**Background**
Machine shops load lathes and mills by hand with small parts and heavier fixtures. They need a six-axis industrial robot arm to stand beside the machine, reach in through its door and work on either side. It comes with a small two-finger air gripper. We plan 1,500 a year.

**Goals**
- Payload 12 kg at the tool flange, with its centre of gravity 50 mm ahead of the flange and up to 30 mm off its axis. A further 10 kg of valves or feeders rides above the elbow.
- Reach 1,440 mm from the swivel axis to the wrist centre.
- At least 200°/s on the first three axes and 400°/s on the last three; swivel at least ±150°.
- Return to a taught position within 0.1 mm.
- The gripper holds parts 8 to 14 mm wide and up to 0.5 kg, on 5 bar air.
- Factory cost below €15,000, cabinet excluded.

**Constraints**
- Arm with gripper no heavier than 170 kg.
- Over the last 350 mm before the wrist centre, the forearm is at most 210 mm wide.
- Tool hoses in a bundle 45 mm across reach the flange without hanging outside the forearm.
- The flange carries the payload at 3 g, 360 N.
- Coolant splash and dust: IP54.
- Existing pedestals have four M16 anchors on a 260 mm square.
- Existing tools need a 62 mm spigot 5 mm high, eight M4 and one 4 mm pin on a 56 mm circle, and a 50 mm bore.
- The cabinet supplies 200 V servo power, 1,500 W on average, through one cable. It holds the amplifiers.
- Seventeen user conductors and two air lines with 3/8 inch ports run from the base to the elbow.

# The design

**What the stretched arm asks of each joint**

1. **Link lengths.** The shoulder stands 155 mm ahead of the swivel axis, the lower arm is 614 mm, and the wrist centre lies 640 mm forward and 200 mm up from the elbow. Reach is 155 + 614 + √(640² + 200²) = 1,439.5 mm.

2. **Shoulder load.** I estimate the lower arm, elbow, forearm and wrist at 15, 18, 11 and 4 kg. Stretched level, the shoulder holds 9.81 × (12×1.43 + 10×0.88 + 15×0.30 + 18×0.76 + 11×1.10 + 4×1.34) ≈ 604 N·m. This sizes the largest motor.

**Three heavy joints without separate bearings**

3. **Cycloidal reducers on axes 1 to 3.** Each contains the main bearings that carry the next link. A planetary gearhead would need a separate large bearing and seat at each joint. The shoulder motor gives 5.4 N·m × 140 × 0.8 = 605 N·m, and its reducer is rated at 784. Axes 1 and 3 use the same type of 2.9 N·m motor: 2.9 × 125 × 0.8 = 290 N·m, against reducers of 412 and 343. At 5,500 rpm the shoulder turns at 5,500 × 6 / 140 = 236°/s.

4. **One upright, not a fork.** The lower arm hangs on the right of a single upright and motor 2 lies on the left. The elbow housing brings the forearm back to the robot's centre plane, so the load stays near the reducer's plane. A fork would add a second bearing and occupy the motor's space.

5. **Iron below, aluminium above.** The base is grey iron and the turret ductile iron, because their weight does not load the shoulder. The cast links beyond are A356. In iron they would weigh about 2.6 times as much, and the shoulder has nothing to spare.

**A hose passage past three drives**

6. **Axis 4 is geared round the bore.** A hollow strain-wave unit with a 50 mm bore would be simple, but that size carries many times the torque needed, and the cost aim rules it out. A 100 W motor lies across the arm instead and drives a 3:53 hypoid pair, then 17:85 spur gears. The ratio is 88.3, giving 0.318 × 88.3 × 0.8 = 22.5 N·m. The hypoid pinion has its own angular-contact pair, so the motor takes torque only.

7. **Wrist motors sit in the forearm.** Driving axes 5 and 6 from the elbow would take two concentric tubes round the bore and a larger barrel. The two motors weigh 1.3 kg together and load the elbow by at most 1.3 × 9.81 × 0.44 = 5.6 N·m. They lie crosswise, with 6 mm belts under the side covers, and the forearm is 188 mm wide.

8. **Axes 5 and 6.** A size 17 strain-wave reducer, driven by a 20:35 belt, bends the wrist: 1.75 × 50 = 87.5, or 22 N·m. It alone locates the wrist sideways; the opposite trunnion slides in its bearing. Axis 6 goes through a like belt, mitre gears, an 8:1 gearhead and 18:72 ring gears, 56 in all, and is limited to 11 N·m continuous and 20 peak.

9. **Split gears remove the play.** The last gears of axes 4 and 6 need 0.16 mm of play for runout and hardening. On axis 4 that would be 0.16 × 150 / 42.5 = 0.56 mm at a payload 150 mm off the axis. A C-spring therefore turns a second, loose ring against the pinion's other flanks.

**Wires that turn with the arm**

10. **Swivel loop.** The main harness rolls in a braided loop round the pedestal inside the base, on a polypropylene ring. The harness then climbs outside the lower arm in a sleeve, so leads can be replaced without opening the shoulder or elbow joint.

11. **Wrist wires.** They cross axis 4 as a rolling U between a lined drum and an acetal spool. No wire crosses axes 5 or 6. Plug pairs under the cable cover let the forearm come off with its own harness.

**How 1,500 a year are made**

- Base, turret, arm links, wrist body and gear cap: sand castings. In the lower arm, wrist body and gear cap, related seats are cut in one set-up. Cores give closed sections without welding.
- Side covers and cable cover: gravity die castings. Simple shapes repay a metal die and need only a faced rim and drilled or tapped holes.
- Guards and plates: laser-cut steel, bent where needed. Gaskets are die-cut nitrile.
- Gears: turned and hobbed 16MnCr5, case-hardened, with fits ground.
- Tool flange: turned 42CrMo4, because most of each M4 thread sits in a 6 mm wall.
- Bought: motors with brakes and absolute encoders, reducers, hypoid set, mitre gears, bearings, seals, belts, connectors and gripper.

**Order of assembly**

1. Base, reducer 1, turret, motor 1.
2. Reducer 2, lower arm, motor 2; then reducer 3, elbow housing, motor 3.
3. On the bench: wrist body into the forearm's fork, reducer 5 and its output screws through the trunnion's bore, then gearhead, flange, trunnion and belts.
4. Roll shaft into the barrel from the front. The forearm's screws are driven from the rear; then carrier, split gear and gear cap with motor 4.
5. Connector plate, main harness, covers and gripper.

For service, the encoder battery comes out on its own hatch at the rear. The grease ports are reached from outside, under a cover or from the wrist's hose passage.

**Check against the brief**

- Payload 12 kg plus 10 kg: 604 of 605 N·m at the shoulder, on estimated masses, so there is no margin. The links are to be weighed before release, and any excess takes a larger motor 2; then to be tested, motor heat first.
- Load offset: axis 5 needs about 20 of 22 N·m. Axis 4 needs 18 for the load, 2 for the wrist and about 2 for the arched forearm, against 22.5. To be tested; long holds belong on the brake. Axis 6 needs 12 × 9.81 × 0.03 = 3.5 of 11 N·m: met.
- Reach: met, 1,439.5 mm, which rounds to 1,440.
- Speed: motor speeds and ratios give 230°/s or more on axes 1 to 3 and 470°/s or more on axes 4 to 6; with the full payload, to be tested.
- Swivel: met, ±170°.
- Return within 0.1 mm: missed with the full load far off axis 4, otherwise to be tested. Above the spring's 16 N·m on axis 4, load in one direction opens the play again, up to 0.56 mm at the payload, and the offset load reaches 22. A stronger C-spring must hold more than that; its fit between hub, pinion and carrier is to be checked, and its friction may call for a larger motor 4.
- Gripper: its gap runs from 6 to 16 mm, so the widths are met for flat-sided parts. They are met for round bars too: the fingers' notches are only 0.8 mm deep and 4.8 mm wide, and close on 2 × (3 + 0.8) × 0.949 = 7.2 mm. At 42 N per finger and friction of 0.2 it holds 16.8 N; 0.5 kg at 3 g needs 14.7 N. On oily parts the 0.5 kg is missed: at a friction of 0.1 it holds only 8.4 N and could throw the part. For a twofold margin each finger must press with 2 × 14.7 / (2 × 0.1) = 147 N, which takes a larger, heavier gripper. It has to be chosen, its adapter and fingers drawn, and its room over the forearm checked with axis 5 fully bent; then its grip is to be tested on oily parts.
- Mass: specified as 150.5 kg; to be weighed.
- Forearm width: met, 188 mm.
- Hose bundle: it fits the 50 mm bore; its bending at the wrist's end positions is to be tested.
- 360 N at the flange: missed at axis 5. With the payload's centre 150 mm from that axis it asks 360 × 0.15 = 54 N·m, and the reducer bears a peak of 44. A larger reducer 5 and its seats must be drawn and the forearm's width checked; then to be tested through the whole wrist.
- IP54: missed as drawn, because the open 5 mm weep hole under the connector box lets in the 1 mm test wire. It needs a drain plug with a filter; then the arm is to be tested.
- Anchors, tool pattern, user conductors and single cable: met, with four 18 mm holes on a 260 mm square; a 62 mm spigot 5 mm high, eight M4 and one 4 mm pin on 56 mm, and a 50 mm bore; 17 cores; and one 60-pole connector.
- Air lines: met. A 3/8 inch port thread, 16.7 mm across, does not fit inside an M16 body, so the inlets and the elbow's outlets carry their ports outside, in a 22 mm hexagon. The lower outlet clears motor 4's guard by 2.4 mm, whichever way its hexagon stands.
- Supply of 1,500 W: to be tested on real cycles. The motors' ratings add up to 2,050 W, so not all can run at rated power together.
- Cost: not costed; castings and bought parts have to be priced against the €15,000 before release. The geared axis 4, the shared motor types and the few die-cast covers serve it.

Two further trade-offs remain. Motor 4 stands out to the right behind the forearm and needs a guard. The wrist wires flex close to their permitted radius, so their life is to be tested.

**A weak grip, a weak spring and a small reducer**

The larger gripper, the stronger C-spring, the larger reducer 5 and the drain plug are not yet in the model that follows. All hold up its release: a weak grip can hurt someone, the spring may alter motor 4, and the reducer may alter the forearm.

design.py (build123d, millimetres) builds the pieces and their assembly, and ends with product, the parts list, where each made piece names the folder of its shop programs. Its other words: bodies: what moves as one, the first standing still; joins: how the copies of a body hold; joints: a tree, each at 0 in the pose drawn; flexible: thin and springy; couples: gears, screws, belts and cables; order: each copy with the way it comes from, and how far; show: about six seconds of the product at work; stands: false if it is held, hung or bolted down; mounted: what a wall, door or bench holds; set: formed after fitting; yearly: how many are made in a year; spec: the ratings, loads, sizes and flows of such a product; drives: what moves each axis; tools: tool points with their payload; unit: two parts of one bought reducer or screw; harnesses: wires and cables with their ends, holds and runs, cut to length; tolerances: datums, sizes and fits that matter, by piece. Part 1 of 6:

FILE: design.py
"""Six-axis hollow-arm industrial robot, 12 kg payload, 1,440 mm reach, with a two-finger air gripper.

Each link is built in its own frame: x forward, y to the robot's left, z up, with the lower arm upright and the upper arm level.
"""
import math
from collections import namedtuple
from functools import cache

from build123d import *


# ---------------------------------------------------------------- links and pose
SHOULDER_X, SHOULDER_Z = 155, 450
LOWER_ARM = 614
ROLL_Z = 200
UPPER_ARM = 640
FLANGE_X = 100
BORE = 50
POSE = dict(swivel=40, shoulder=-61, elbow=-60, roll=-4, bend=-52, flange=-62)
RANGE = dict(swivel=(-170, 170), shoulder=(-90, 155), elbow=(-85, 150), roll=(-200, 200), bend=(-150, 150), flange=(-455, 455))

# ---------------------------------------------------------------- shop standards
DRAFT = 1.2
LEAD_IN = 0.5
PLAY = 0.04  # off the diameter of a pilot
TIGHT, SNUG, FIRM = 0.08, 0.01, 0.03  # interference of a shrunk gear, of a bearing ring, and of a pressed hub or a large ring in aluminium
SLIP = 0.03  # a dowel's hole in the piece that comes off is reamed this much over
DOWEL_ZONE, PILOT_ZONE = 0.025, 0.035  # true position of a dowel's hole, and of the pilot that it turns to its angle
BOND = 0.02  # off the diameter of a seat for retaining compound
PINCH = 0.15  # a seat is this much shorter than the ring in it, so that the clamp bears on the narrowest ring too
FINE, THIN, PLATE, THICK, PANEL = 1.21, 1.9, 2.66, 3.04, 4.76  # sheet gauges 18, 14, 12 and 11, and 3/16 plate
GASKET_SHEET, GASKET = 0.5, 0.4  # as cut, and as squeezed
PITCH = {3: 0.5, 4: 0.7, 5: 0.8, 6: 1.0, 8: 1.25, 10: 1.5, 16: 1.5}
CLEARANCE = {3: 3.4, 4: 4.5, 5: 5.5, 6: 6.6, 8: 9, 10: 11}
HEAD = {3: (5.5, 2.5), 4: (7, 3), 5: (8.5, 4), 6: (10, 5), 8: (13, 6), 10: (16, 8)}  # ISO 4762: diameter, key
NUT = {6: (10, 5.2), 10: (16, 8.4), 16: (20, 6)}  # ISO 4032, and a bulkhead nut: flats, height
WASHER = {3: (9, 0.8), 5: (10, 1), 8: (15, 1.6), 10: (20, 2)}  # hardened and captive, under screws that bear on aluminium or keep a bearing in: diameter, thickness
DRILL_POINT = 140
FORE, AFT, LEFT, RIGHT, UP, DOWN = Vector(1, 0, 0), Vector(-1, 0, 0), Vector(0, 1, 0), Vector(0, -1, 0), Vector(0, 0, 1), Vector(0, 0, -1)

# A set of like holes that open toward `way`; kind is tap, drill or ream; sink is a counterbore above the spots (diameter, height).
Holes = namedtuple("Holes", "kind d depth way spots sink", defaults=[None])
# A stepped bore that opens toward `way`: steps of (diameter, depth below `at`), the widest first. All have a lead-in but those in `sharp`.
Seat = namedtuple("Seat", "way at steps sharp", defaults=[()])


def level(z):
    return Plane.XY.offset(z)


def side(y):
    return Plane.XZ.offset(-y)


def across(x):
    return Plane.YZ.offset(x)


def facing(way, at=(0, 0, 0)):
    return Plane(origin=at, x_dir=LEFT if abs(way.X) > 0.9 else FORE, z_dir=way)


def polar(r, angle, centre=(0, 0)):
    return centre[0] + r * math.cos(math.radians(angle)), centre[1] + r * math.sin(math.radians(angle))


def rect(u0, u1, v0, v1, r=0):
    return [(u0, v0, r), (u1, v0, r), (u1, v1, r), (u0, v1, r)]


def circle(way, at, across_d, count, start=0):
    """The spots of a bolt circle."""
    return [facing(way, at).from_local_coords(polar(across_d / 2, start + 360 * k / count)) for k in range(count)]


def shifted(spots, way, by):
    return [Vector(s) + way * by for s in spots]


def witness(way, spot):
    """One of the two drilled marks that line up across a joint at its zero"""
    return Holes("drill", 3, 1.5, way, [spot])


def stop_taps(way, spots):
    """Taps under a stop block, each with the seat of a bush that takes the shear"""
    return Holes("tap", 8, 15, way, shifted(spots, way, -STOP_BUSH[2] / 2), (STOP_BUSH[1], STOP_BUSH[2] / 2))


# ---------------------------------------------------------------- drives of axes 1 to 3
MOTOR_FLANGE, MOTOR_FOOT, MOTOR_PILOT, MOTOR_PCD = 130, 12, 110, 145  # IEC 60072 flange F145
MOTOR_SHAFT, MOTOR_SHAFT_LENGTH = 19, 35
SHORT_MOTOR, LONG_MOTOR, MOTOR_LAND = 128, 168, 63
INPUT_D, INPUT_SEAL = 28, (28, 40, 7)
# Sizes run from the carrier's output face. Bolt rings are (circle, count, thread).
Cycloid = namedtuple("Cycloid", "rim body carrier length rim_from rim_to case_bolts carrier_bolts ratio")
SWIVEL_GEAR = Cycloid(159, 130, 112, 65, 24, 42, (145, 16, 6), (84, 9, 10), 126)
SHOULDER_GEAR = Cycloid(186, 148, 126, 74, 18, 34, (166, 16, 8), (88, 12, 10), 141)
ELBOW_GEAR = Cycloid(140, 114, 96, 62, 19, 33, (127, 12, 6), (72, 9, 10), 126)
MOTOR_GAP = 34  # from a motor's flange to its reducer's carrier

# ---------------------------------------------------------------- base
FOOT, FOOT_HEIGHT, ANCHORS = 300, 18, 260
DRUM_R, DRUM_TOP, BASE_WALL, BASE_FLOOR = 146, 148, 8, 14
PEDESTAL_R, CASE_1_TURN, GREASE_Z = 82, 9, 124
BOX_X, BOX_Y, BOX_WAIST, BOX_BOTTOM, BOX_TOP, BOX_RIM = -258, 142, 106, 4, 137, 15
SWIVEL_STOP, PIN_D, PIN_DEPTH, BUFFER_D = (-168, 0, DRUM_TOP), 20, 34, 28
PAD_D, PAD_HEIGHT, PAD_SEAT, STOP_PITCH, STOP_NOSE = 20, 20, 12, 20, 18
STOP_BUSH, BAND, BAND_HEIGHT = (9, 14, 10), 3, 14
PEDESTAL_ROOF, GLIDE, DRUM_SEAL = 107, (176, 270, 1), (277, 284, 5)
BASE_SEAT = Seat(UP, (0, 0, DRUM_TOP), [(SWIVEL_GEAR.body, 29)])
BASE_RING = Holes("tap", 6, 15, UP, circle(UP, (0, 0, DRUM_TOP), *SWIVEL_GEAR.case_bolts[:2], CASE_1_TURN))
BASE_STOP = Holes("ream", PIN_D, PIN_DEPTH, UP, [SWIVEL_STOP])
BOX_TAPS = Holes("tap", 5, 7.5, UP, [(-222, y, BOX_TOP) for y in (-68, 68)])
BASE_ANCHORS = Holes("drill", 18, FOOT_HEIGHT + 1, DOWN, [(i * ANCHORS / 2, j * ANCHORS / 2, 0) for i in (-1, 1) for j in (-1, 1)])
BASE_DOWELS = Holes("ream", 12, FOOT_HEIGHT + 1, DOWN, [(95, j * 136, 0) for j in (-1, 1)])
PLATE_SCREWS = [(y, z) for y in (-134, 0, 134) for z in (12, 129)]
BASE_REAR = Holes("tap", 5, 10, AFT, [(BOX_X, y, z) for y, z in PLATE_SCREWS])
BASE_MARK = Holes("tap", 4, 8, AFT, [(-214, y, 152) for y in (114, 126)])
BASE_TIE = Holes("tap", 5, 8, UP, [(*polar(110, 150), BASE_FLOOR)])
BASE_FIXTURE = Holes("tap", 10, 19, DOWN, [(x, 0, PEDESTAL_ROOF) for x in (-40, 40)])  # hold the casting for its first cut, and are plugged
BASE_GREASE = Holes("tap", 6, 13, LEFT, [(0, PEDESTAL_R - 7, GREASE_Z)], (18, 8))  # inlet, into the sump under reducer 1; its nipple is sunk out of the harness's way
WELL_CONE, NIPPLE_SEAT = [(0, 0), (BASE_GREASE.sink[0] / 2, 0), (0, -5.4)], 3  # the nipple seats in the cone that the drill leaves
BASE_ACCESS = Holes("drill", BASE_GREASE.sink[0], BASE_WALL + 1, LEFT, [(0, DRUM_R + 0.5, GREASE_Z)])  # for the grease gun
BASE_WEEP = Holes("drill", 5, 11, DOWN, [(-232, 0, BOX_BOTTOM)])
BASE_CUTS = [BASE_SEAT, BASE_RING, BASE_STOP, BOX_TAPS, BASE_ANCHORS, BASE_DOWELS, BASE_REAR, BASE_MARK, BASE_TIE, BASE_FIXTURE, BASE_ACCESS, BASE_GREASE, BASE_WEEP]

# ---------------------------------------------------------------- turret
SKIRT_Z, DECK_Z, TRAY_TOP, TURRET_WALL = 150, 178, 258, 8
TRAY_LEFT, TRAY_RIGHT, TRAY_FRONT = 166, -204, -25
CARRIER_Z, MOTOR_1_Z = DRUM_TOP + SWIVEL_GEAR.rim_to, 224
UPRIGHT_R, UPRIGHT_RIGHT, MOTOR_2_Y, CARRIER_2_Y, CARRIER_2_TURN = 90, -37, 8, -26, 15
TRAY = [(52, TRAY_LEFT, 8), (-152, TRAY_LEFT, 25), (*polar(248, 157), 190), (*polar(244, 203), 190), (-112, TRAY_RIGHT, 4), (TRAY_FRONT, TRAY_RIGHT, 3), (TRAY_FRONT, -100, 20), (52, -60, 10)]
# Rows of the column under the shoulder: height, rear x, right y at the rear, front right corner x and y, front x, its right and left y, left corner x and y.
COLUMN = [(180, -10, -140, 92, -122, 166, -40, 36, 54, 164), (255, 20, -100, 140, -88, 198, -34, 38, 66, 164), (340, 60, -46, 203, -40, 228, -18, 48, 120, 150),
          (400, 68, -34, 226, -34, 241, -16, 50, 150, 140), (455, 68, -34, 228, -34, 243, -16, 50, 160, 140)]
TURRET_UNDER = Seat(DOWN, (0, 0, CARRIER_Z - 3), [(SWIVEL_GEAR.carrier, 3)])
MOTOR_STEPS = [(MOTOR_PILOT, 16), (INPUT_SEAL[1], 16 + INPUT_SEAL[2]), (32, 35)]
TURRET_MOTOR_1 = Seat(UP, (0, 0, MOTOR_1_Z), MOTOR_STEPS, [MOTOR_PILOT])
TURRET_MOTOR_2 = Seat(LEFT, (SHOULDER_X, MOTOR_2_Y, SHOULDER_Z), MOTOR_STEPS)
TURRET_CARRIER = Seat(RIGHT, (SHOULDER_X, UPRIGHT_RIGHT, SHOULDER_Z), [(SHOULDER_GEAR.body + 4, 8), (SHOULDER_GEAR.carrier, CARRIER_2_Y - UPRIGHT_RIGHT)])
TURRET_RING_1 = Holes("drill", 11, 19, UP, circle(UP, (0, 0, MOTOR_1_Z - 16), *SWIVEL_GEAR.carrier_bolts[:2]))
TURRET_RING_2 = Holes("drill", 11, 19, LEFT, circle(LEFT, (SHOULDER_X, MOTOR_2_Y - 16, SHOULDER_Z), *SHOULDER_GEAR.carrier_bolts[:2], CARRIER_2_TURN))
TURRET_GREASE = Holes("tap", 8, 11, UP, [(SHOULDER_X, -20.5, SHOULDER_Z + UPRIGHT_R)])  # inlet of reducer 2
TURRET_GREASE_WAY = Holes("drill", 6.8, 75, UP, TURRET_GREASE.spots)
# Grease rises through reducer 1, leaves it just under the input seal, and is piped out through the column's wall
OUTLET_TURN, OUTLET_Z, OUTLET_INNER, OUTLET_OUTER, PIPE_D, PIPE_HEAD = 20, 196, 88, 170, 14, 6
OUTLET_WAY = FORE.rotate(Axis.Z, OUTLET_TURN)
SWIVEL_OUTLET = Holes("tap", 10, 12, OUTLET_WAY, [OUTLET_WAY * OUTLET_INNER + UP * OUTLET_Z])
SWIVEL_OUTLET_WAY = Holes("drill", 6.8, OUTLET_INNER - 14, OUTLET_WAY, SWIVEL_OUTLET.spots)
PIPE_HOLE = Holes("drill", PIPE_D + 0.5, 24, OUTLET_WAY, [OUTLET_WAY * OUTLET_OUTER + UP * OUTLET_Z])
PIPE_LENGTH = OUTLET_OUTER - OUTLET_INNER + 2 + PIPE_HEAD
MOTOR_1_TAPS = Holes("tap", 8, 16, UP, circle(UP, TURRET_MOTOR_1.at, MOTOR_PCD, 4, 45))
MOTOR_2_TAPS = Holes("tap", 8, 16, LEFT, circle(LEFT, TURRET_MOTOR_2.at, MOTOR_PCD, 4, 45))
TRAY_SCREWS = [(-150, 150), polar(212, 158), polar(212, 190), polar(208, 214), (-40, -140)]
TRAY_TAPS = Holes("tap", 5, 11, UP, [(x, y, TRAY_TOP) for x, y in TRAY_SCREWS])
TRAY_BOLT = Holes("tap", 10, 18, UP, [(-108, -190, TRAY_TOP)])
TRAY_CLIP_TAPS = Holes("tap", 4, 4.5, FORE.rotate(Axis.Z, 127), [(-148, 165, 251), (-174, 145, 251)])
SIDE_SCREWS = [(-90, 246), (-36, 251), (-28, 189), (28, 189)]
SIDE_TAPS = Holes("tap", 5, 11, RIGHT, [(x, TRAY_RIGHT, z) for x, z in SIDE_SCREWS])
TRANSPORT_Y = TRAY_LEFT + 6
TRANSPORT_TAPS = Holes("tap", 8, 9, LEFT, [(x, TRANSPORT_Y, z) for x in (-45, 45) for z in (192, 242)])
STOP_SCREWS = [polar(step, angle, first) for first, angle in (((33, -105), -69), ((-77, -77), -38)) for step in (0, STOP_PITCH)]  # from axis 2
STOP_SEATS = Holes("drill", 6.8, 6, RIGHT, [(SHOULDER_X + x, UPRIGHT_RIGHT, SHOULDER_Z + z) for x, z in STOP_SCREWS], (34, 24))
SHOULDER_STOPS = stop_taps(RIGHT, STOP_SEATS.spots)
LUG_TOP = 563
LUG_TAPS = Holes("tap", 4, 10, UP, [(x, -26, LUG_TOP) for x in (103, 115)])
CROWN_TAPS = Holes("tap", 5, 9, LEFT, [(x, MOTOR_2_Y, z) for x in (136, 174) for z in (523, 535)])
RISER = [(*polar(98, 168), 8), (*polar(131, 168), 8), (*polar(148, 199), 116), (*polar(131, 230), 8), (*polar(99, 230), 8), (*polar(112, 199), 80)]
KERB, KERB_TOP = 5, DECK_Z + 16  # keeps what falls into the tray out of the base
MOTOR_GUARD_TAPS = Holes("tap", 5, 10, LEFT, [(x, MOTOR_2_Y, 368) for x in (140, 170)])
HANGER_TURN, HANGER_SCREWS = 150, [(101, -9), (101, 9)]
HANGER_TAPS = Holes("tap", 5, 9, DOWN, [(*polar(v, HANGER_TURN + 90, polar(u, HANGER_TURN)), DECK_Z - 6) for u, v in HANGER_SCREWS])
TRAY_TIES = Holes("tap", 5, 8, UP, [(-158, 10, DECK_Z + 14), (6, -178, DECK_Z + 22), (-40, 124, DECK_Z + 14)])
TURRET_MARK = Holes("tap", 4, 10, UP, [(*polar(r, 149), DECK_Z + TURRET_WALL) for r in (235, 247)])
TRAY_DRAINS = Holes("drill", 9, TURRET_WALL + 2, DOWN, [(*polar(184, angle), DECK_Z) for angle in (134, 162, 186)])
TURRET_CUTS = [TURRET_UNDER, TURRET_MOTOR_1, TURRET_MOTOR_2, TURRET_CARRIER, TURRET_RING_1, TURRET_RING_2, MOTOR_1_TAPS, MOTOR_2_TAPS, TRAY_TAPS, TRAY_BOLT, SIDE_TAPS, TRANSPORT_TAPS,
               STOP_SEATS, SHOULDER_STOPS, LUG_TAPS, CROWN_TAPS, MOTOR_GUARD_TAPS, HANGER_TAPS, TRAY_TIES, TURRET_MARK, TRAY_DRAINS, TURRET_GREASE_WAY, TURRET_GREASE,
               PIPE_HOLE, SWIVEL_OUTLET_WAY, SWIVEL_OUTLET, TRAY_CLIP_TAPS]

# ---------------------------------------------------------------- lower arm
ARM_PARTING, ARM_WALL, ARM_MIDDLE, ARM_INNER = -84, 10, -37, -72
HUB_R, HUB_IN, HUB_OUT, DOME_OUT = 93, CARRIER_2_Y - SHOULDER_GEAR.rim_to, -100, -113
HEAD_R, CARRIER_3_Y, CASE_3_TURN = 64, -6, 15
HEAD_IN = CARRIER_3_Y - ELBOW_GEAR.rim_to
HEAD_BOSSES = [polar(HEAD_R + 1, angle, (0, LOWER_ARM)) for angle in (-24, 156)]
# Rows of the beam: height, rear x, front x, inner y, outer y, radius of the outer edges.
BEAM = [(18, -88, 87, -63, -97, 8), (50, -89, 78, -63, -108, 10), (85, -88, 61, -63, -120, 12), (135, -87, 33, -66, -131, 16), (190, -86, 15, ARM_INNER, -135, 22), (250, -86, 12, ARM_INNER, -135, 22),
        (380, -86, 12, ARM_INNER, -135, 22), (450, -80, 21, ARM_INNER, -132, 20), (520, -70, 40, -67, -124, 16), (565, -64, 53, -61, -116, 18), (604, -60, 60, -59, -107, 20)]
CORE_HOLE, CORE_HOLES_Z = 54, (251, 419)
GUARD_Z, GUARD_HEIGHT, GUARD_WIDTH, GUARD_OUT = 296, 96, 76, -212
BLOCK_Y = -46
ARM_SHOULDER_SEAT = Seat(LEFT, (0, HUB_IN, 0), [(SHOULDER_GEAR.body, 31)])
ARM_ELBOW_SEAT = Seat(LEFT, (0, HEAD_IN, LOWER_ARM), [(ELBOW_GEAR.body, 31)])
ARM_SHOULDER_RING = Holes("drill", 9, 33, RIGHT, circle(RIGHT, (0, HUB_OUT + 8.5, 0), *SHOULDER_GEAR.case_bolts[:2]), (15.5, 28))
ARM_ELBOW_RING = Holes("tap", 6, 12.5, LEFT, circle(LEFT, ARM_ELBOW_SEAT.at, *ELBOW_GEAR.case_bolts[:2], CASE_3_TURN))
ARM_GREASE = Holes("tap", 10, 34, RIGHT, [(0, DOME_OUT, -42), (0, DOME_OUT, LOWER_ARM + 30)])
HEAD_TAPS = Holes("tap", 6, 12, RIGHT, [(x, -104, z) for x, z in HEAD_BOSSES])
ARM_LUG_TAPS = Holes("tap", 5, 9, LEFT, [(x, BLOCK_Y, z) for x, z in ((-39, 106), (-12, 106), (-36, 484), (-7, 476))])
ARM_WITNESS = witness(UP, (0, HEAD_IN - 6, LOWER_ARM + ELBOW_GEAR.rim / 2))
ARM_USER_TAPS = Holes("tap", 6, 13, LEFT, [(ARM_MIDDLE + i * dx, ARM_INNER, z) for i in (-1, 1) for dx, z in ((40, 271), (40, 313), (27, 282), (27, 302))] + [(-64, ARM_INNER, 322), (-6, ARM_INNER, 214)])
ARM_MARK_TAPS = Holes("tap", 4, 8, LEFT, [(-26, BLOCK_Y, 124), (-26, BLOCK_Y, 136), (-22, BLOCK_Y, 474), (-22, BLOCK_Y, 486)])
GUARD_TAPS = [Holes("tap", 5, 10, way, [(ARM_MIDDLE + way.X * GUARD_WIDTH / 2, -143, GUARD_Z + dz) for dz in (-24, 24)]) for way in (FORE, AFT)]
ARM_TIES = Holes("tap", 5, 8, RIGHT, [(ARM_MIDDLE, -152, GUARD_Z + dz) for dz in (-36, 36)])
LOWER_ARM_CUTS = [ARM_SHOULDER_SEAT, ARM_ELBOW_SEAT, ARM_SHOULDER_RING, ARM_ELBOW_RING, ARM_GREASE, HEAD_TAPS, ARM_LUG_TAPS, ARM_WITNESS, ARM_USER_TAPS, ARM_MARK_TAPS, *GUARD_TAPS, ARM_TIES]

# ---------------------------------------------------------------- drives of axes 4 to 6
SMALL_MOTOR, SMALL_LENGTH, SMALL_PILOT, SMALL_PCD, SMALL_SHAFT, SMALL_SHAFT_LENGTH = 40, 88, 30, 46, 8, 20
KEY, KEYSEAT, KEYWAY_TO = 2, 2.8, 5  # DIN 6885 on an 8 shaft: the key's side, and the floors in shaft and hub from the axis
# Sizes run from the output face. The fixed ring's rim lies between rim_from and length.
Wave = namedtuple("Wave", "rim body output teeth length rim_from case_bolts output_bolts ratio")
BEND_GEAR = Wave(80, 64, 44, 43.2, 32, 28, (72, 12, 3), (24, 6, 5), 50)
WAVE_SHAFT_LENGTH = 9  # its keyed input shaft ends inside the pulley, clear of the cover
MODULE, BACKLASH, ROLL_FACE, FLANGE_GEAR_FACE = 1, 0.08, 14, 6  # each gear's teeth are thin by the backlash
# The last wheels of axes 4 and 6 are scissor gears. The fixed ring keeps 0.16 of play, room for runout, hardening and centre error. A C-spring between a pin of each ring
# turns a loose ring against the pinion's other flanks, with 16 and 10 Nm. The fixed pin reaches into a wider hole in the loose ring, which stops it out of mesh
# Its sizes: the loose ring's bore and width; the pins' diameter, radius and distance in teeth; the spring's square wire, its radius, and the degrees by which it closes when free.
Scissor = namedtuple("Scissor", "teeth bore width pin pin_r apart wire spring_r free")
STAGGER, STOP_PLAY, SCISSOR_GAP, PIN_SEAT = BACKLASH, 0.6, 0.05, 5
SPRING_SHARES = (0.1, 0.4, 0.4, 0.1)  # of those degrees in each quarter: it is bent tightest opposite its gap, so that it is round and free of its journal when spread
SPRING_GROUND = 0.05  # bending thickens the wire's inner edge, so each face is ground flat to this much under the wire
HYPOID_TEETH, ROLL_TEETH, FLANGE_TEETH, PULLEY_TEETH, MITRE_TEETH, GEARHEAD_RATIO = (3, 53), (17, 85), (18, 72), (20, 35), 20, 8
ROLL_SCISSOR, FLANGE_SCISSOR = Scissor(ROLL_TEETH[1], 70, 5, 3, 38, 3, 5.9, 38.1, 11.5), Scissor(FLANGE_TEETH[1], 59, 4, 2.5, 32.1, 3, 5.5, 32.5, 8)
HYPOID_WHEEL, HYPOID_PINION, HYPOID_SHANK, HYPOID_OFFSET = (12, 40, 10), 8, 6, 7
WHEEL_KEY, WHEEL_KEYSEAT, WHEEL_KEYWAY_TO = 4, 3.5, 7.8  # DIN 6885 on a 12 shaft
ROLL_PINION_Y, FLANGE_PINION_Y = -MODULE * sum(ROLL_TEETH) / 2, -MODULE * sum(FLANGE_TEETH) / 2
MITRE_BACK = 17  # from the cone's apex
BELT_PITCH, BELT_WIDTH, BEND_BELT, FLANGE_BELT = 3, 6, 720, 579
ROLL_BEARING, REAR_BEARING, ROLL_SEAL = (100, 125, 13), (65, 85, 10), (100, 125, 8)
PIVOT_BEARING, FLANGE_BEARING, NEEDLE_BUSH = (50, 62, 6), (100, 116, 8), (6, 10, 6)
SMALL_BEARING, PINION_BEARING, SHIM = (8, 16, 5), (8, 22, 7), (16, 21.9, 0.5)  # the shims set the hypoid wheel's mesh
# The hypoid pinion runs in its own pair of angular contact bearings, back to back between its collar and a lock nut. A shim under them sets its mounting distance,
# and the motor's pilot clamps them through a distance ring and a second shim. Its tail slides in the rotor, so the motor takes torque only
THRUST_BEARING, THRUST_SHIM, LOCK_NUT, LOCK_PITCH = (10, 26, 8), (20, 25.9, 0.5), (10, 18, 4), 0.75
BEND_SEAL, FLANGE_SEAL, BORE_SEAL, HUB_SEAL, MOTOR_SEAL, CROSS_SEAL = (64, 76, 6), (100, 110, 4), (55, 63, 5), (55, 68, 8), (12, 22, 4), (8, 12, 3)

# ---------------------------------------------------------------- elbow housing
MOTOR_3_Y, ELBOW_RIGHT, HUB_RIGHT, ELBOW_TOP = CARRIER_3_Y + MOTOR_GAP, -25, -17, 72
BARREL_R, BARREL_REAR, BARREL_FRONT, CAP_PCD = 75, 130, 268, 137
POCKET_Y, COVER_OUT = -150, -202
POCKET = [(BARREL_REAR + 5, 112, 22), (256, 112, 52), (256, 268, 52), (BARREL_REAR + 5, 268, 30)]
# Rows of the neck: height, rear x, front x, right y, left y, radius of the front edges.
NECK = [(-66, 0, 50, -20, 23, 18), (0, 10, 134, -23, 27, 22), (60, 70, 199, -26, 38, 28), (95, 104, 236, -31, 45, 34), (125, 126, 261, -42, 53, 36), (165, 136, 264, -56, 61, 20)]
NECK_ROOM = [(38, 90, 160, -16, 23), (70, 94, 196, -19, 30), (100, 120, 226, -24, 35), (145, 184, 232, -26, 30)]
ELBOW_MOTOR = Seat(LEFT, (0, MOTOR_3_Y, 0), [(MOTOR_PILOT, 17), (INPUT_SEAL[1], 17 + INPUT_SEAL[2]), MOTOR_STEPS[2]])
ELBOW_SEAT = Seat(RIGHT, (0, HUB_RIGHT, 0), [(ELBOW_GEAR.body + 4, 8), (ELBOW_GEAR.carrier, CARRIER_3_Y - HUB_RIGHT)])
ELBOW_RING = Holes("drill", 11, 18, LEFT, circle(LEFT, (0, MOTOR_3_Y - 17, 0), *ELBOW_GEAR.carrier_bolts[:2], 270))
MOTOR_3_TAPS = Holes("tap", 8, 16, LEFT, circle(LEFT, ELBOW_MOTOR.at, MOTOR_PCD, 4, 45))
ROLL_SEAT_D, ROLL_SEAT_X, ROLL_CARRIER_PCD = 128, 164, 114
ROLL_SEAT = Seat(AFT, (BARREL_REAR, 0, ROLL_Z), [(ROLL_SEAT_D, ROLL_SEAT_X - BARREL_REAR), (100, 47)])
ROLL_RING = Holes("tap", 5, 14, AFT, circle(AFT, (ROLL_SEAT_X, 0, ROLL_Z), ROLL_CARRIER_PCD, 8, 22.5))
ROLL_DOWEL = Holes("ream", 4, 6, AFT, circle(AFT, (ROLL_SEAT_X, 0, ROLL_Z), ROLL_CARRIER_PCD, 1))
# The wrist's wires cross axis 4 as a U that rolls between a lined drum and a spool on the roll shaft: one leg lies in the liner, the other on the spool, each tied on its tangent
REEL_R, REEL_REAR, REEL_FRONT, REEL_CORNER, WINDOW_TOP = 67, 176, 240, 3, ROLL_Z
REEL_TIE = Holes("tap", 5, 8, RIGHT.rotate(Axis.X, 38), [(REEL_REAR + 7, -88, ROLL_Z + 24)])
SPOOL_D = 75
REEL_LINER, REEL_WASHER = 1.5, 0.75
# Three shells line it, each narrow enough for the bearing's shoulder; the first spans the window. Their angles count from the left side over the top
SHELL_START, SHELL_WRAP, NOTCH_WRAP, LINER_WRAP = 171, 122, 80, 115
LINER_GAP = (360 - SHELL_WRAP - 2 * LINER_WRAP) / 3
LINER_STARTS = [SHELL_START + SHELL_WRAP + LINER_GAP, SHELL_START - LINER_GAP - LINER_WRAP]
LINER_WIDTH, NOTCH_WIDTH = REEL_FRONT - REEL_REAR - 2 * REEL_CORNER, 9
ROLL_FRONT = Seat(FORE, (BARREL_FRONT, 0, ROLL_Z), [(ROLL_BEARING[1] - FIRM, ROLL_BEARING[2] + ROLL_SEAL[2]), (118, BARREL_FRONT - REEL_FRONT + 1)])
CAP_TAPS = Holes("tap", 4, 10, AFT, circle(AFT, ROLL_SEAT.at, CAP_PCD, 6, 30))
BARREL_DOWELS = Holes("ream", 4, 6, AFT, circle(AFT, ROLL_SEAT.at, CAP_PCD, 2, 60))  # they line up the pinion's two bearings
POCKET_SCREWS = [(168, 260), (212, 259), (248, 222), (248, 158), (212, 121), (146, 205)]
POCKET_TAPS = Holes("tap", 4, 10, RIGHT, [(x, POCKET_Y, z) for x, z in POCKET_SCREWS])
ELBOW_STOP_AT, PAD_Y = (118, 16), ELBOW_RIGHT - 14
ELBOW_STOP = stop_taps(RIGHT, [(ELBOW_STOP_AT[0] + i * STOP_PITCH / 2, PAD_Y, ELBOW_STOP_AT[1]) for i in (-1, 1)])
ELBOW_PORT = Holes("tap", 10, 19, RIGHT, [(84, ELBOW_RIGHT - 7, -2)])  # a plugged port; reducer 3 is greased from below and vents at the lower arm
ELBOW_GREASE = Holes("tap", 10, 19, DOWN, [(0, -0.5, -81)])
ELBOW_GREASE_WAY = Holes("drill", 6.8, 66, DOWN, ELBOW_GREASE.spots)
ELBOW_WITNESSES = [witness(UP, (0, HUB_RIGHT + 6, ELBOW_TOP)), witness(UP, (BARREL_FRONT - 5, 0, ROLL_Z + BARREL_R))]
ELBOW_USER_TAPS = Holes("tap", 6, 9, AFT, [(-ELBOW_TOP - 2, -5, z) for z in (-38, -24, 24, 38)])
ELBOW_LOAD_TAPS = Holes("tap", 6, 10, UP, [(186, y, 282) for y in (-18, 14)])
ELBOW_TAB_TAPS = Holes("tap", 5, 10, LEFT, [(156, 48, 34), (156, 48, 68)])
STRIP_TAPS = Holes("tap", 4, 7, LEFT, [(260, BARREL_R + 3, z) for z in (188, 202, 216, 230)])
TUBE_CLIP_TAPS = Holes("tap", 4, 16, LEFT, [(x, MOTOR_3_Y - 4, -84) for x in (-58, -24)])
LEAD_HOLE = Holes("drill", 22, 28, LEFT, [(108, 44, 56)])
NECK_FIXTURE = Holes("drill", 6.8, 74, LEFT, LEAD_HOLE.spots)  # holds the casting down and is plugged
NECK_TAP = Holes("tap", 8, 10, RIGHT, shifted(LEAD_HOLE.spots, RIGHT, 69))
AIR_BOSS_X, USER_PAD_X = BARREL_REAR - 16, BARREL_REAR - 2
AIR_OUTLETS = Holes("tap", 16, 33, AFT, [(AIR_BOSS_X, -84, 248), (AIR_BOSS_X, -116, 246)])
USER_CUTOUT, USER_PCD = 32, 41.5  # MIL-C-5015 box receptacle, shell 20: screws on a square of 29.4
USER_HOLE = Seat(AFT, (USER_PAD_X, -100, 143), [(USER_CUTOUT, 18)])
USER_TAPS = Holes("tap", 3, 8, AFT, circle(AFT, USER_HOLE.at, USER_PCD, 4, 45))
ROLL_LEAD_HOLE = Holes("drill", LEAD_HOLE.d, 16, AFT, [(USER_PAD_X, -133, 180)])
POCKET_TIE = Holes("tap", 5, 8, RIGHT, [(164, -128, 204)])
ELBOW_CUTS = [ELBOW_MOTOR, ELBOW_SEAT, ELBOW_RING, MOTOR_3_TAPS, ROLL_SEAT, ROLL_RING, ROLL_DOWEL, ROLL_FRONT, CAP_TAPS, BARREL_DOWELS, POCKET_TAPS, ELBOW_STOP, ELBOW_PORT,
              ELBOW_GREASE_WAY, ELBOW_GREASE, *ELBOW_WITNESSES, ELBOW_USER_TAPS, ELBOW_LOAD_TAPS,
              ELBOW_TAB_TAPS, STRIP_TAPS, TUBE_CLIP_TAPS, LEAD_HOLE, NECK_FIXTURE, NECK_TAP, AIR_OUTLETS, USER_HOLE, USER_TAPS, ROLL_LEAD_HOLE, POCKET_TIE, REEL_TIE]

# ---------------------------------------------------------------- gear cap and cable cover
CAP_REAR, CAP_BOSS, CAP_BOSS_REAR, CAP_BOSS_Y, MOTOR_4_X, MOTOR_4_Y = 94, 29, 72, -76, 100, -99
THRUST_FLOOR, NOSE_HALF = 26, SMALL_MOTOR / 2 + 1
NOSE_REAR = MOTOR_4_X - NOSE_HALF
CAP_FACE = Seat(FORE, (BARREL_REAR, 0, ROLL_Z), [(104, 15), (HUB_SEAL[0], 37)])
PINION_X = 78
CAP_PINION = Seat(FORE, (BARREL_REAR, ROLL_PINION_Y, ROLL_Z), [(HYPOID_WHEEL[1] + 2, 27), (24, 44), (PINION_BEARING[1] - SNUG, BARREL_REAR - PINION_X + SHIM[2])])
CAP_MOTOR = Seat(RIGHT, (MOTOR_4_X, MOTOR_4_Y, ROLL_Z + HYPOID_OFFSET), [(SMALL_PILOT, 3), (THRUST_BEARING[1], THRUST_FLOOR), (20, 41)])
CAP_HOLES = Holes("drill", 4.5, 13, AFT, shifted(CAP_TAPS.spots, AFT, 12), (7.6, 26))
CAP_DOWELS = Holes("ream", 4 + SLIP, 7, FORE, BARREL_DOWELS.spots)
MOTOR_4_TAPS = Holes("tap", 4, 9, RIGHT, circle(RIGHT, CAP_MOTOR.at, SMALL_PCD, 2, 45))
LINER_TAPS = Holes("tap", 3, 7, AFT, circle(AFT, (CAP_REAR, 0, ROLL_Z), 62, 2, 90))
CAP_GREASE = Holes("tap", 6, 10, AFT, circle(AFT, (CAP_REAR, 0, ROLL_Z), 96, 2, 90))  # inlet below, outlet above
CAP_GREASE_WAYS = Holes("drill", 5, 22, AFT, CAP_GREASE.spots)
ROLL_GUARD_TAPS = [Holes("tap", 4, 7, way, [(MOTOR_4_X - 4, CAP_BOSS_Y + 14, ROLL_Z + way.Z * CAP_BOSS)]) for way in (UP, DOWN)]
CAP_CUTS = [CAP_FACE, CAP_PINION, CAP_MOTOR, CAP_HOLES, CAP_DOWELS, MOTOR_4_TAPS, LINER_TAPS, CAP_GREASE_WAYS, CAP_GREASE, *ROLL_GUARD_TAPS]
COVER_WALL, SLEEVE, SPOUT_RISE = 4.5, 22, 24
SPOUT_END, SPOUT_ANGLE, SPOUT_WIDTH, SPOUT_CHANNEL = (113, 109), 50, 64, 42
MOUTH_LEAN = 2  # the spout's mouth leans back this much more than its sides, so that the die shuts on it at over 3 degrees
SPOUT = Plane(origin=(SPOUT_END[0], POCKET_Y - GASKET, SPOUT_END[1]), x_dir=(math.cos(math.radians(SPOUT_ANGLE)), 0, math.sin(math.radians(SPOUT_ANGLE))), z_dir=RIGHT)
CABLE_COVER_HOLES = Holes("drill", 4.5, 8, RIGHT, shifted(POCKET_TAPS.spots, RIGHT, 8))
SPOUT_PLAN = [(0, -SPOUT_WIDTH / 2, 6), (72, -SPOUT_WIDTH / 2 + 4, 24), (72, SPOUT_WIDTH / 2 - 10, 20), (36, SPOUT_WIDTH / 2, 20), (0, SPOUT_WIDTH / 2, 6)]
SPOUT_SIDE = [(*polar(v, SPOUT_ANGLE + 90, polar(u, SPOUT_ANGLE, SPOUT_END)), r) for u, v, r in SPOUT_PLAN]
SPOUT_HOLES = Holes("drill", 4.5, 46, RIGHT, [SPOUT.from_local_coords((9, v, 45)) for v in (-26.5, 26.5)])
SPOUT_SCREWS = [(x, z) for x, _, z in SPOUT_HOLES.spots]

# ---------------------------------------------------------------- upper arm
ROOT_X, NOSE_R, LEFT_SEAM, RIGHT_SEAM, LEFT_OUT, RIGHT_OUT = BARREL_FRONT + 2, 56, 80, -78, 97, -91
FORK_X, FORK_NARROW, FORK_WIDE, FORK_RELIEF = 428, 54, 66, 124
LEFT_FLOOR, RIGHT_FLOOR, BEND_FLOOR, PIVOT_FLOOR = 71, -65, 75, -74.5
# Reducer 5 alone locates the wrist: the trunnion slides in its bearing. Two washers keep that bearing in a boss of the right cheek, behind a lip seal that faces the wrist
PIVOT_BOSS, PIVOT_FACE, KEEPER_PCD, PIVOT_SEAL = 78, -76, 68, (50, 58, 4)
WRIST_MOTOR_Z = 49.5
LEFT_REAR, RIGHT_REAR = 288, 273
FRONT_SCREWS = [(452, 67), (525, 60), (602, 53), polar(49, 30, (UPPER_ARM, 0)), polar(49, -45, (UPPER_ARM, 0)), (590, -37), (526, -25), (454, -24)]
LEFT_SCREWS = [(296, 58), (372, 66), *FRONT_SCREWS, (373, -24), (296, -14)]
RIGHT_SCREWS = [(281, 59), (356, 66), *FRONT_SCREWS, (366, -24), (281, -12)]


def motor_station(belt):
    """Where a wrist motor stands for a belt of that length."""
    span = (belt - BELT_PITCH * sum(PULLEY_TEETH) / 2) / 2
    return UPPER_ARM - round(math.sqrt(span ** 2 - WRIST_MOTOR_Z ** 2), 1)


MOTOR_5_X, MOTOR_6_X = motor_station(BEND_BELT), motor_station(FLANGE_BELT)
ROOT_SEAT = Seat(AFT, (ROOT_X, 0, 0), [(60, 4), (BORE, 20)])
ROOT_PCD = 86
ROOT_RING = Holes("tap", 5, 16, AFT, circle(AFT, ROOT_SEAT.at, ROOT_PCD, 8, 22.5))
ROOT_LEAD_HOLE = Holes("drill", 14, 24, AFT, [(ROOT_X, -40, 0)])
BEND_SEAT = Seat(LEFT, (UPPER_ARM, BEND_FLOOR, 0), [(BEND_GEAR.body, 11)])
BEND_RING = Holes("tap", 3, 10.5, LEFT, circle(LEFT, BEND_SEAT.at, *BEND_GEAR.case_bolts[:2]))
PIVOT_SEAT = Seat(RIGHT, (UPPER_ARM, PIVOT_FACE, 0), [(PIVOT_BEARING[1] - 2 * SNUG, PIVOT_BEARING[2]), (PIVOT_SEAL[1], 11.5)])
KEEPER_TAPS = Holes("tap", 3, 6, RIGHT, circle(RIGHT, PIVOT_SEAT.at, KEEPER_PCD, 2, 90))
LEFT_TAPS = Holes("tap", 4, 10.5, LEFT, [(x, LEFT_SEAM, z) for x, z in LEFT_SCREWS])
RIGHT_TAPS = Holes("tap", 4, 8, RIGHT, [(x, RIGHT_SEAM, z) for x, z in RIGHT_SCREWS])
MOTOR_PLATE_DROP, TENSION_SCREWS = 49, [(u, v) for u in (-12, 12) for v in (-28, -42)]
MOTOR_POCKET, MOTOR_POCKET_DEPTH = rect(-24, 24, -21, 21, 8), 72  # milled as deep as the motor's frame and brake reach
MOTOR_FLOORS = [facing(LEFT, (MOTOR_5_X, LEFT_FLOOR, WRIST_MOTOR_Z)), facing(RIGHT, (MOTOR_6_X, RIGHT_FLOOR, WRIST_MOTOR_Z))]
PLATE_5_TAPS, PLATE_6_TAPS = (Holes("tap", 4, 11, floor.z_dir, [floor.origin + (u, 0, v) for u, v in TENSION_SCREWS]) for floor in MOTOR_FLOORS)
NOSE_TAPS = [Holes("tap", 3, 5, way, [way * NOSE_R + (UPPER_ARM, 70.5, 0)]) for way in (FORE.rotate(Axis.Y, angle) for angle in (-24, -8, 8, 24))]
CHAMFER_TAPS = Holes("tap", 4, 7, AFT.rotate(Axis.Z, -30), [(280.5, 68, z) for z in (50, 62)])
ROOT_TAP = Holes("tap", 5, 7.5, FORE, [(ROOT_X + 12, 0, -64)])
FORK_TAPS = Holes("tap", 4, 6, DOWN, [(468, y, -34) for y in (-61, 61)])
UPPER_WITNESSES = [witness(UP, (ROOT_X + 4, 0, BARREL_R - 1)), witness(DOWN, (UPPER_ARM, -70, -NOSE_R))]
WEB_Y = 56
WEB_HOLES = Holes("drill", 9, 7, LEFT, [(x, WEB_Y, WRIST_MOTOR_Z) for x in (358, 382, 406)])
UPPER_ARM_CUTS = [ROOT_SEAT, ROOT_RING, ROOT_LEAD_HOLE, BEND_SEAT, BEND_RING, PIVOT_SEAT, KEEPER_TAPS, LEFT_TAPS, RIGHT_TAPS, PLATE_5_TAPS, PLATE_6_TAPS, WEB_HOLES, *NOSE_TAPS, CHAMFER_TAPS,
                  ROOT_TAP, FORK_TAPS, *UPPER_WITNESSES]
LEFT_COVER_HOLES = Holes("drill", 4.5, 9, LEFT, shifted(LEFT_TAPS.spots, LEFT, 9))
COVER_PORT = Holes("tap", 6, 7, LEFT, [(UPPER_ARM + 42, LEFT_OUT, 0)])
RIGHT_COVER_HOLES = Holes("drill", 4.5, 5.5, RIGHT, shifted(RIGHT_TAPS.spots, RIGHT, 5.5))

# ---------------------------------------------------------------- wrist
WRIST_R, WRIST_REAR, EAR_REAR, WRIST_FRONT, RETAINER_FRONT, FLANGE_FACE = 63, 52, 60, 84, 94, 95
EAR_PCD, CHEEK_R, CHEEK_Y, BOX_SIDE, BOX_INNER, BOX_REAR, CHIN_Z = 134, 44, 63, -64, -25.5, -34, -61
GEARHEAD_D, GEARHEAD_SPIGOT, GEARHEAD_PCD, GEARHEAD_REAR, GEARHEAD_FRONT, CHAMBER_X, WRIST_GEAR_X = 32, 16, 26, 19, 47, 54, 55
BEND_OUTPUT_Y, OUTPUT_SCREW_Y, FLANGE_BEARING_X = BEND_FLOOR - BEND_GEAR.rim_from, 34, 78
FLANGE_COLLAR_X, RETAINER_REAR = FLANGE_BEARING_X + FLANGE_BEARING[2], WRIST_FRONT + PINCH
WRIST_SEAT = Seat(FORE, (WRIST_FRONT, 0, 0), [(d, WRIST_FRONT - x) for d, x in ((FLANGE_BEARING[1], FLANGE_BEARING_X), (112, CHAMBER_X), (BORE_SEAL[1], CHAMBER_X - BORE_SEAL[2]), (57, 48))], [57])
GEARHEAD_ROOM = Seat(AFT, (BOX_REAR, FLANGE_PINION_Y, 0), [(GEARHEAD_D, GEARHEAD_FRONT - BOX_REAR)])
GEARHEAD_SEAT = Holes("ream", GEARHEAD_SPIGOT, 9, FORE, [(CHAMBER_X, FLANGE_PINION_Y, 0)])
GEARHEAD_HOLES = Holes("drill", 3.4, 5, FORE, circle(FORE, (CHAMBER_X - 3.2, FLANGE_PINION_Y, 0), GEARHEAD_PCD, 2, 90), (6, 3.2))
BRIDGE_TAPS = Holes("tap", 4, 9, FORE, [(CHAMBER_X, -43.5, z) for z in (-21, 21)])
CHEEK_SEAT = Seat(LEFT, (0, CHEEK_Y, 0), [(BEND_SEAL[1], BEND_SEAL[2]), (66, 14), (BEND_GEAR.output, CHEEK_Y - BEND_OUTPUT_Y)])
CHEEK_RING = Holes("drill", 5.5, 14, LEFT, circle(LEFT, (0, BEND_OUTPUT_Y, 0), *BEND_GEAR.output_bolts[:2]))
CHEEK_GREASE = Holes("tap", 6, 15, LEFT, [(0, BEND_OUTPUT_Y, 0)])  # inlet of reducer 5
TRUNNION_PILOT, TRUNNION_PCD = 35, 42  # the pilot's bore runs on into the cheek, and lets the driver reach the output screws
TRUNNION_SEAT = Seat(RIGHT, (0, BOX_SIDE, 0), [(TRUNNION_PILOT, OUTPUT_SCREW_Y - BOX_SIDE)])
TRUNNION_TAPS = Holes("tap", 3, 7, RIGHT, circle(RIGHT, TRUNNION_SEAT.at, TRUNNION_PCD, 4, 45))
RETAINER_TAPS = Holes("tap", 4, 12, FORE, circle(FORE, WRIST_SEAT.at, EAR_PCD, 4, 45))
MITRE_GREASE = [Holes("tap", 6, 13, way, [(0, FLANGE_PINION_Y, 26 * way.Z)]) for way in (DOWN, UP)]
RING_INLET, RING_OUTLET = Holes("tap", 6, 10, DOWN, [(60, 42, CHIN_Z - 3)]), Holes("tap", 6, 9, UP, [(66, 0, WRIST_R)])

RING_GREASE_WAY = Holes("drill", 5, 31, DOWN, RING_INLET.spots)
BROW_TAPS = Holes("tap", 4, 7, LEFT, [(x, CHEEK_Y - 2, z) for x in (53, 65) for z in (45, 53)])
WRIST_WITNESS = witness(DOWN, (0, BOX_SIDE + 6, -25))
WRIST_CUTS = [WRIST_SEAT, GEARHEAD_ROOM, GEARHEAD_SEAT, GEARHEAD_HOLES, BRIDGE_TAPS, CHEEK_SEAT, CHEEK_RING, CHEEK_GREASE, TRUNNION_SEAT, TRUNNION_TAPS, RETAINER_TAPS, *MITRE_GREASE,
              RING_GREASE_WAY, RING_INLET, RING_OUTLET, BROW_TAPS, WRIST_WITNESS]

# ---------------------------------------------------------------- turned pieces
# Outside and bore as steps of (diameter, the height at which it ends), from z = 0.
Turned = namedtuple("Turned", "outer inner")


def gear_tip(teeth):
    return MODULE * (teeth + 2)


def pulley_tip(teeth):
    return round(BELT_PITCH * teeth / math.pi - 0.76, 2)  # HTD 3M


def flanged(teeth, spigot, *hub):
    """A pulley on those steps of its hub, with its rim staked."""
    seat = hub[-1][1] + BELT_WIDTH + 1
    end = seat + FLANGE_SHEET + STAKE[1]
    return Turned([*hub, (pulley_tip(teeth), seat), (spigot, seat + FLANGE_SHEET), (spigot + STAKE[0], end)], [(SMALL_SHAFT, end)])


def from_x(start, *steps):
    """Steps of (diameter, the x at which it ends), for a piece that begins at `start`."""
    return [(d, x - start) for d, x in steps]


STOP_PIN = Turned([(PIN_D + FIRM, PIN_DEPTH + PAD_HEIGHT)], [])
ROLL_HUB_X, ROLL_CARRIER_X, ROLL_SHAFT_X, REAR_BEARING_X, HUB_PCD = 116, 145, 152.5, 156, 57.5
ROLL_SPRING_X = ROLL_HUB_X + ROLL_FACE + SCISSOR_GAP
ROLL_WHEEL_X = ROLL_SPRING_X + ROLL_SCISSOR.wire + SCISSOR_GAP
ROLL_BEARING_X, REAR_CLAMP_X = BARREL_FRONT - ROLL_SEAL[2] - ROLL_BEARING[2], REAR_BEARING_X + REAR_BEARING[2]
ROLL_COLLAR_X, ROLL_END = ROLL_BEARING_X - 3, ROOT_X - ROLL_SHAFT_X
ROLL_SHAFT = Turned(from_x(ROLL_SHAFT_X, (REAR_BEARING[0] - PLAY, REAR_BEARING_X + 0.5), (REAR_BEARING[0] + SNUG, REAR_CLAMP_X), (70, 172), (58, ROLL_COLLAR_X), (106, ROLL_BEARING_X),
                           (ROLL_BEARING[0] + 2 * SNUG, ROOT_X), (60 - PLAY, ROOT_X + 3)), [(BORE, ROLL_END + 3)])
ROLL_SHAFT_CUTS = [Holes("tap", 4, 10, DOWN, circle(UP, (0, 0, 0), HUB_PCD, 8)), Holes("drill", 5.5, 27, UP, circle(UP, (0, 0, ROLL_END), ROOT_PCD, 8, 22.5)),
                   Holes("drill", ROOT_LEAD_HOLE.d, 27, UP, [(ROOT_LEAD_HOLE.spots[0][1], 0, ROLL_END)]),
                   Holes("drill", 3.4, 21, UP, circle(UP, (0, 0, ROLL_END - 6.5), ROOT_PCD, 2, 90), (6, 6.5))]
# The spool covers the shaft and its screws. A tie goes through the two holes in its hub, and a slot in its flange leads on into the arm
SPOOL_LENGTH, SPOOL_FLANGE, LEAD_R, SHAFT_TIE_TURN = 76, 6, -ROOT_LEAD_HOLE.spots[0][1], 225
SPOOL = Turned([(SPOOL_D, SPOOL_LENGTH - SPOOL_FLANGE), (116, SPOOL_LENGTH)], [(70.4, SPOOL_LENGTH)])
SPOOL_HOLES = [Holes("drill", 9, SPOOL_FLANGE + 1, UP, circle(UP, (0, 0, SPOOL_LENGTH), ROOT_PCD, 8, 22.5)), Holes("tap", 3, SPOOL_FLANGE + 1, UP, circle(UP, (0, 0, SPOOL_LENGTH), ROOT_PCD, 2, 90))]
SPOOL_TIE_BACK = SPOOL_FLANGE + 7
SPOOL_TIE = Holes("drill", 5, 4, Vector(polar(1, SHAFT_TIE_TURN)), [(*polar(SPOOL_D / 2, SHAFT_TIE_TURN), SPOOL_LENGTH - SPOOL_TIE_BACK + z) for z in (-4, 4)])
LEAD_SLOT = rect(-LEAD_R - 12, -SPOOL_D / 2 - 0.5, -18, 8, 6.5)
LEAD_BUSH_X, WRIST_BUNDLE = ROOT_X + 8, 7
ROLL_HUB = Turned([(gear_tip(ROLL_TEETH[1]), ROLL_FACE), (ROLL_SCISSOR.bore - PLAY, REAR_BEARING_X - ROLL_HUB_X)],
                  [HUB_SEAL[1:], (66, 14), *from_x(ROLL_HUB_X, (BORE, ROLL_SHAFT_X - PINCH), (REAR_BEARING[0], REAR_BEARING_X))])
HUB_HOLES = Holes("drill", 4.5, 23, DOWN, circle(UP, (0, 0, 14), HUB_PCD, 8))
SNAP_RING, SNAP_GROOVE, SNAP_X = (68.2, 73.8, 1.5), 1.6, ROLL_WHEEL_X + ROLL_SCISSOR.width  # flat snap ring SW 70 and its groove
ROLL_CARRIER = Turned(from_x(ROLL_CARRIER_X, (ROLL_SEAT_D - PLAY, ROLL_SEAT_X), (99, REAR_CLAMP_X - PINCH)), from_x(ROLL_CARRIER_X, (75, REAR_BEARING_X), (REAR_BEARING[1] - FIRM, REAR_CLAMP_X - PINCH)))
CARRIER_PINION = Seat(DOWN, (ROLL_PINION_Y, 0, 0), [(PINION_BEARING[1] - SNUG, PINION_BEARING[2] + SHIM[2])])
CARRIER_HOLES = Holes("drill", 5.5, 20, DOWN, circle(UP, (0, 0, 0), ROLL_CARRIER_PCD, 8, 22.5))
CARRIER_DOWEL = Holes("ream", 4 + SLIP, 20, DOWN, circle(UP, (0, 0, 0), ROLL_CARRIER_PCD, 1))
REAR_CLAMP_TAPS = Holes("tap", 3, 8, UP, circle(UP, (0, 0, ROLL_CARRIER.outer[-1][1]), 92, 6, 30))
LINER = Turned([(70, 3), (HUB_SEAL[0] - PLAY, 33.5)], [(BORE, 33.5)])
LINER_CUTS = [Holes("drill", 3.4, 4, DOWN, circle(UP, (0, 0, 0), 62, 2, 90))]
THRUST_Z = THRUST_SHIM[2] - THRUST_FLOOR  # where the bearings start and end, in the frame of motor 4
THRUST_END = THRUST_Z + 2 * THRUST_BEARING[2]
DISTANCE_RING = Turned([(THRUST_SHIM[1], 6.5)], [(22.2, 6.5)])
HYPOID_X = MOTOR_4_X + HYPOID_PINION / 2
ROLL_PINION = Turned(from_x(PINION_X, (PINION_BEARING[0], PINION_X + PINION_BEARING[2]), (10.5, HYPOID_X), (HYPOID_WHEEL[0] + FIRM, HYPOID_X + HYPOID_WHEEL[2]), (14, ROLL_HUB_X + 1),
                            (gear_tip(ROLL_TEETH[0]), ROLL_HUB_X + ROLL_FACE), (14, ROLL_WHEEL_X), (gear_tip(ROLL_TEETH[0]), ROLL_CARRIER_X - 2), (11, ROLL_CARRIER_X),
                            (PINION_BEARING[0], ROLL_CARRIER_X + PINION_BEARING[2])), [])  # its neck clears the C-spring
WHEEL_KEY_AT, WHEEL_KEY_LENGTH = HYPOID_X + HYPOID_WHEEL[2] / 2 - PINION_X, 8
ROLL_WHEEL, SCISSOR_RING = (Turned([(gear_tip(g.teeth), g.width)], [(g.bore, g.width)]) for g in (ROLL_SCISSOR, FLANGE_SCISSOR))
TRUNNION_Y = FLANGE_PINION_Y - MITRE_BACK + 1
TRUNNION = Turned([(TRUNNION_PILOT - PLAY, 3), (PIVOT_BEARING[0] - PLAY / 2, 14.5)], [(20, 1), (SMALL_BEARING[1] - SNUG, 6), (CROSS_SEAL[1], 10), (SMALL_BEARING[1] - SNUG, 14.5)])
TRUNNION_CUTS = [Holes("drill", 3.4, 7, UP, circle(UP, (0, 0, 9), TRUNNION_PCD, 4, 45), (6.3, 7))]
CROSS_SHAFT_Y, CROSS_SHAFT = TRUNNION_Y + 9, Turned([(SMALL_SHAFT, 34)], [])
CROSS_KEYS, KEY_LENGTH = (5, 29), 8
# Each pulley guides its belt on both sides: by a turned shoulder, and by a steel flange on a spigot whose rim is staked over it
FLANGE_SHEET, STAKE = 0.91, (1.2, 0.4)  # gauge 20; what the rim adds to the spigot's diameter, and its height
MOTOR_PULLEY, DRIVEN_PULLEY = flanged(PULLEY_TEETH[0], 14, (24, 8.5)), flanged(PULLEY_TEETH[1], 28, (10.4, 0.5), (37, 1.5))
GROOVE_WIDTH, GROOVE_DEPTH, PULLEY_RISE, DRIVEN_RISE, BELT_RISE = 2, 1.3, 4, 11, 13  # the rises are above the motor's flange
MOTOR_PULLEY_TAP, DRIVEN_PULLEY_TAP = Holes("tap", 3, 9.5, FORE, [(12, 0, 4)]), Holes("tap", 3, 13.5, FORE, [(16, 0, 5)])
SPRING_CLEAR = 0.5  # the pinion ends this far short of the C-spring, which reaches past its tips
FLANGE_PINION_FACE = FLANGE_GEAR_FACE + FLANGE_SCISSOR.width - SPRING_CLEAR
FLANGE_PINION = Turned([(gear_tip(FLANGE_TEETH[0]), FLANGE_PINION_FACE)], [(SMALL_SHAFT, FLANGE_PINION_FACE)])
RING_GEAR = Turned([(gear_tip(FLANGE_TEETH[1]), FLANGE_GEAR_FACE)], [(55.5, FLANGE_GEAR_FACE)])
FLANGE_REAR, SPIGOT, TOOL_PCD, WRIST_GEAR_END = CHAMBER_X - BORE_SEAL[2], 62, 56, WRIST_GEAR_X + FLANGE_GEAR_FACE + FLANGE_SCISSOR.width
PIN_COLLAR_X = WRIST_GEAR_END + FLANGE_SCISSOR.wire + 2 * SCISSOR_GAP
TOOL_FLANGE = Turned(from_x(FLANGE_REAR, (BORE_SEAL[0], WRIST_GEAR_X), (RING_GEAR.inner[0][0] + TIGHT, WRIST_GEAR_X + FLANGE_GEAR_FACE), (FLANGE_SCISSOR.bore - PLAY, PIN_COLLAR_X),
                            (73, FLANGE_BEARING_X + PINCH), (FLANGE_BEARING[0], FLANGE_COLLAR_X), (104, FLANGE_COLLAR_X + 2), (FLANGE_SEAL[0], FLANGE_FACE), (SPIGOT - PLAY, FLANGE_X)),
                     [(BORE, FLANGE_X - FLANGE_REAR)])
HUB_PIN, COLLAR_PIN = (Holes("drill", g.pin, PIN_SEAT, way, [(g.pin_r, 0, z)]) for g, way, z in ((ROLL_SCISSOR, UP, ROLL_FACE), (FLANGE_SCISSOR, DOWN, PIN_COLLAR_X - FLANGE_REAR)))
TOOL_TAPS = Holes("tap", 4, 8, UP, circle(UP, (0, 0, FLANGE_X - FLANGE_REAR), TOOL_PCD, 8, 22.5))
TOOL_PIN = Holes("ream", 4, 6, UP, circle(UP, (0, 0, FLANGE_X - FLANGE_REAR), TOOL_PCD, 1, 90))
CLAMP_TAPS = Holes("tap", 3, 8, DOWN, circle(UP, (0, 0, FLANGE_BEARING_X + PINCH - FLANGE_REAR), 88, 6))
FLANGE_WITNESS = witness(UP, (0, -45, FLANGE_FACE - FLANGE_REAR))
ADAPTER_X, ADAPTER = FLANGE_X - 3, Turned([(69, 9), (24, 53), (44, 58)], [(SPIGOT, 3)])
GRIPPER_X, GRIPPER_BOLTS, TUBE_HOLE = ADAPTER_X + 58, 33, 18.5
ADAPTER_PIN = Holes("ream", 4 + SLIP, 7, DOWN, circle(UP, (0, 0, 3), TOOL_PCD, 1, 90))
ADAPTER_CUTS = [Holes("drill", 4.5, 7, DOWN, circle(UP, (0, 0, 3), TOOL_PCD, 8, 22.5)), ADAPTER_PIN, Holes("drill", 11, 7, DOWN, circle(UP, (0, 0, 3), 2 * TUBE_HOLE, 2, 90)),
                Holes("drill", 4.5, 6, UP, circle(UP, (0, 0, GRIPPER_X - ADAPTER_X), GRIPPER_BOLTS, 2, 90))]
FLANGE_SEAL_X = RETAINER_FRONT - 1 - FLANGE_SEAL[2]
# The retainer is centred by the outer ring that it clamps
RETAINER_SEAT = Seat(AFT, (RETAINER_REAR, 0, 0), from_x(RETAINER_REAR, (FLANGE_BEARING[1], FLANGE_COLLAR_X), (FLANGE_SEAL[1], RETAINER_FRONT - 1), (103, RETAINER_FRONT + 1)), [103])
RETAINER_HOLES = Holes("drill", 4.5, 7, FORE, shifted(RETAINER_TAPS.spots, FORE, 6), (7.5, 5))
RETAINER_WITNESS, RETAINER_GROOVE = witness(FORE, (RETAINER_FRONT, 0, -60.5)), (114, 1.6, 0.3)  # the groove's circle, width and depth
# The bridge carries the outer end of the pinion's shaft, and leaves the ring gear room to pass
BRIDGE = [(-37.6, -27, 2), (-37.6, 27, 2), (-48, 27, 2), (-55, 8, 20), (-55, -8, 20), (-48, -27, 2)]
BRIDGE_SPAN, BRIDGE_X = 30, WRIST_GEAR_END + 0.5
BRIDGE_FRONT = BRIDGE_X + NEEDLE_BUSH[2]
BRIDGE_CUTS = [Seat(FORE, (BRIDGE_FRONT, FLANGE_PINION_Y, 0), [(NEEDLE_BUSH[1] - FIRM, 7)]), Holes("drill", 4.5, 14, FORE, shifted(BRIDGE_TAPS.spots, FORE, 13), (7.5, 5))]
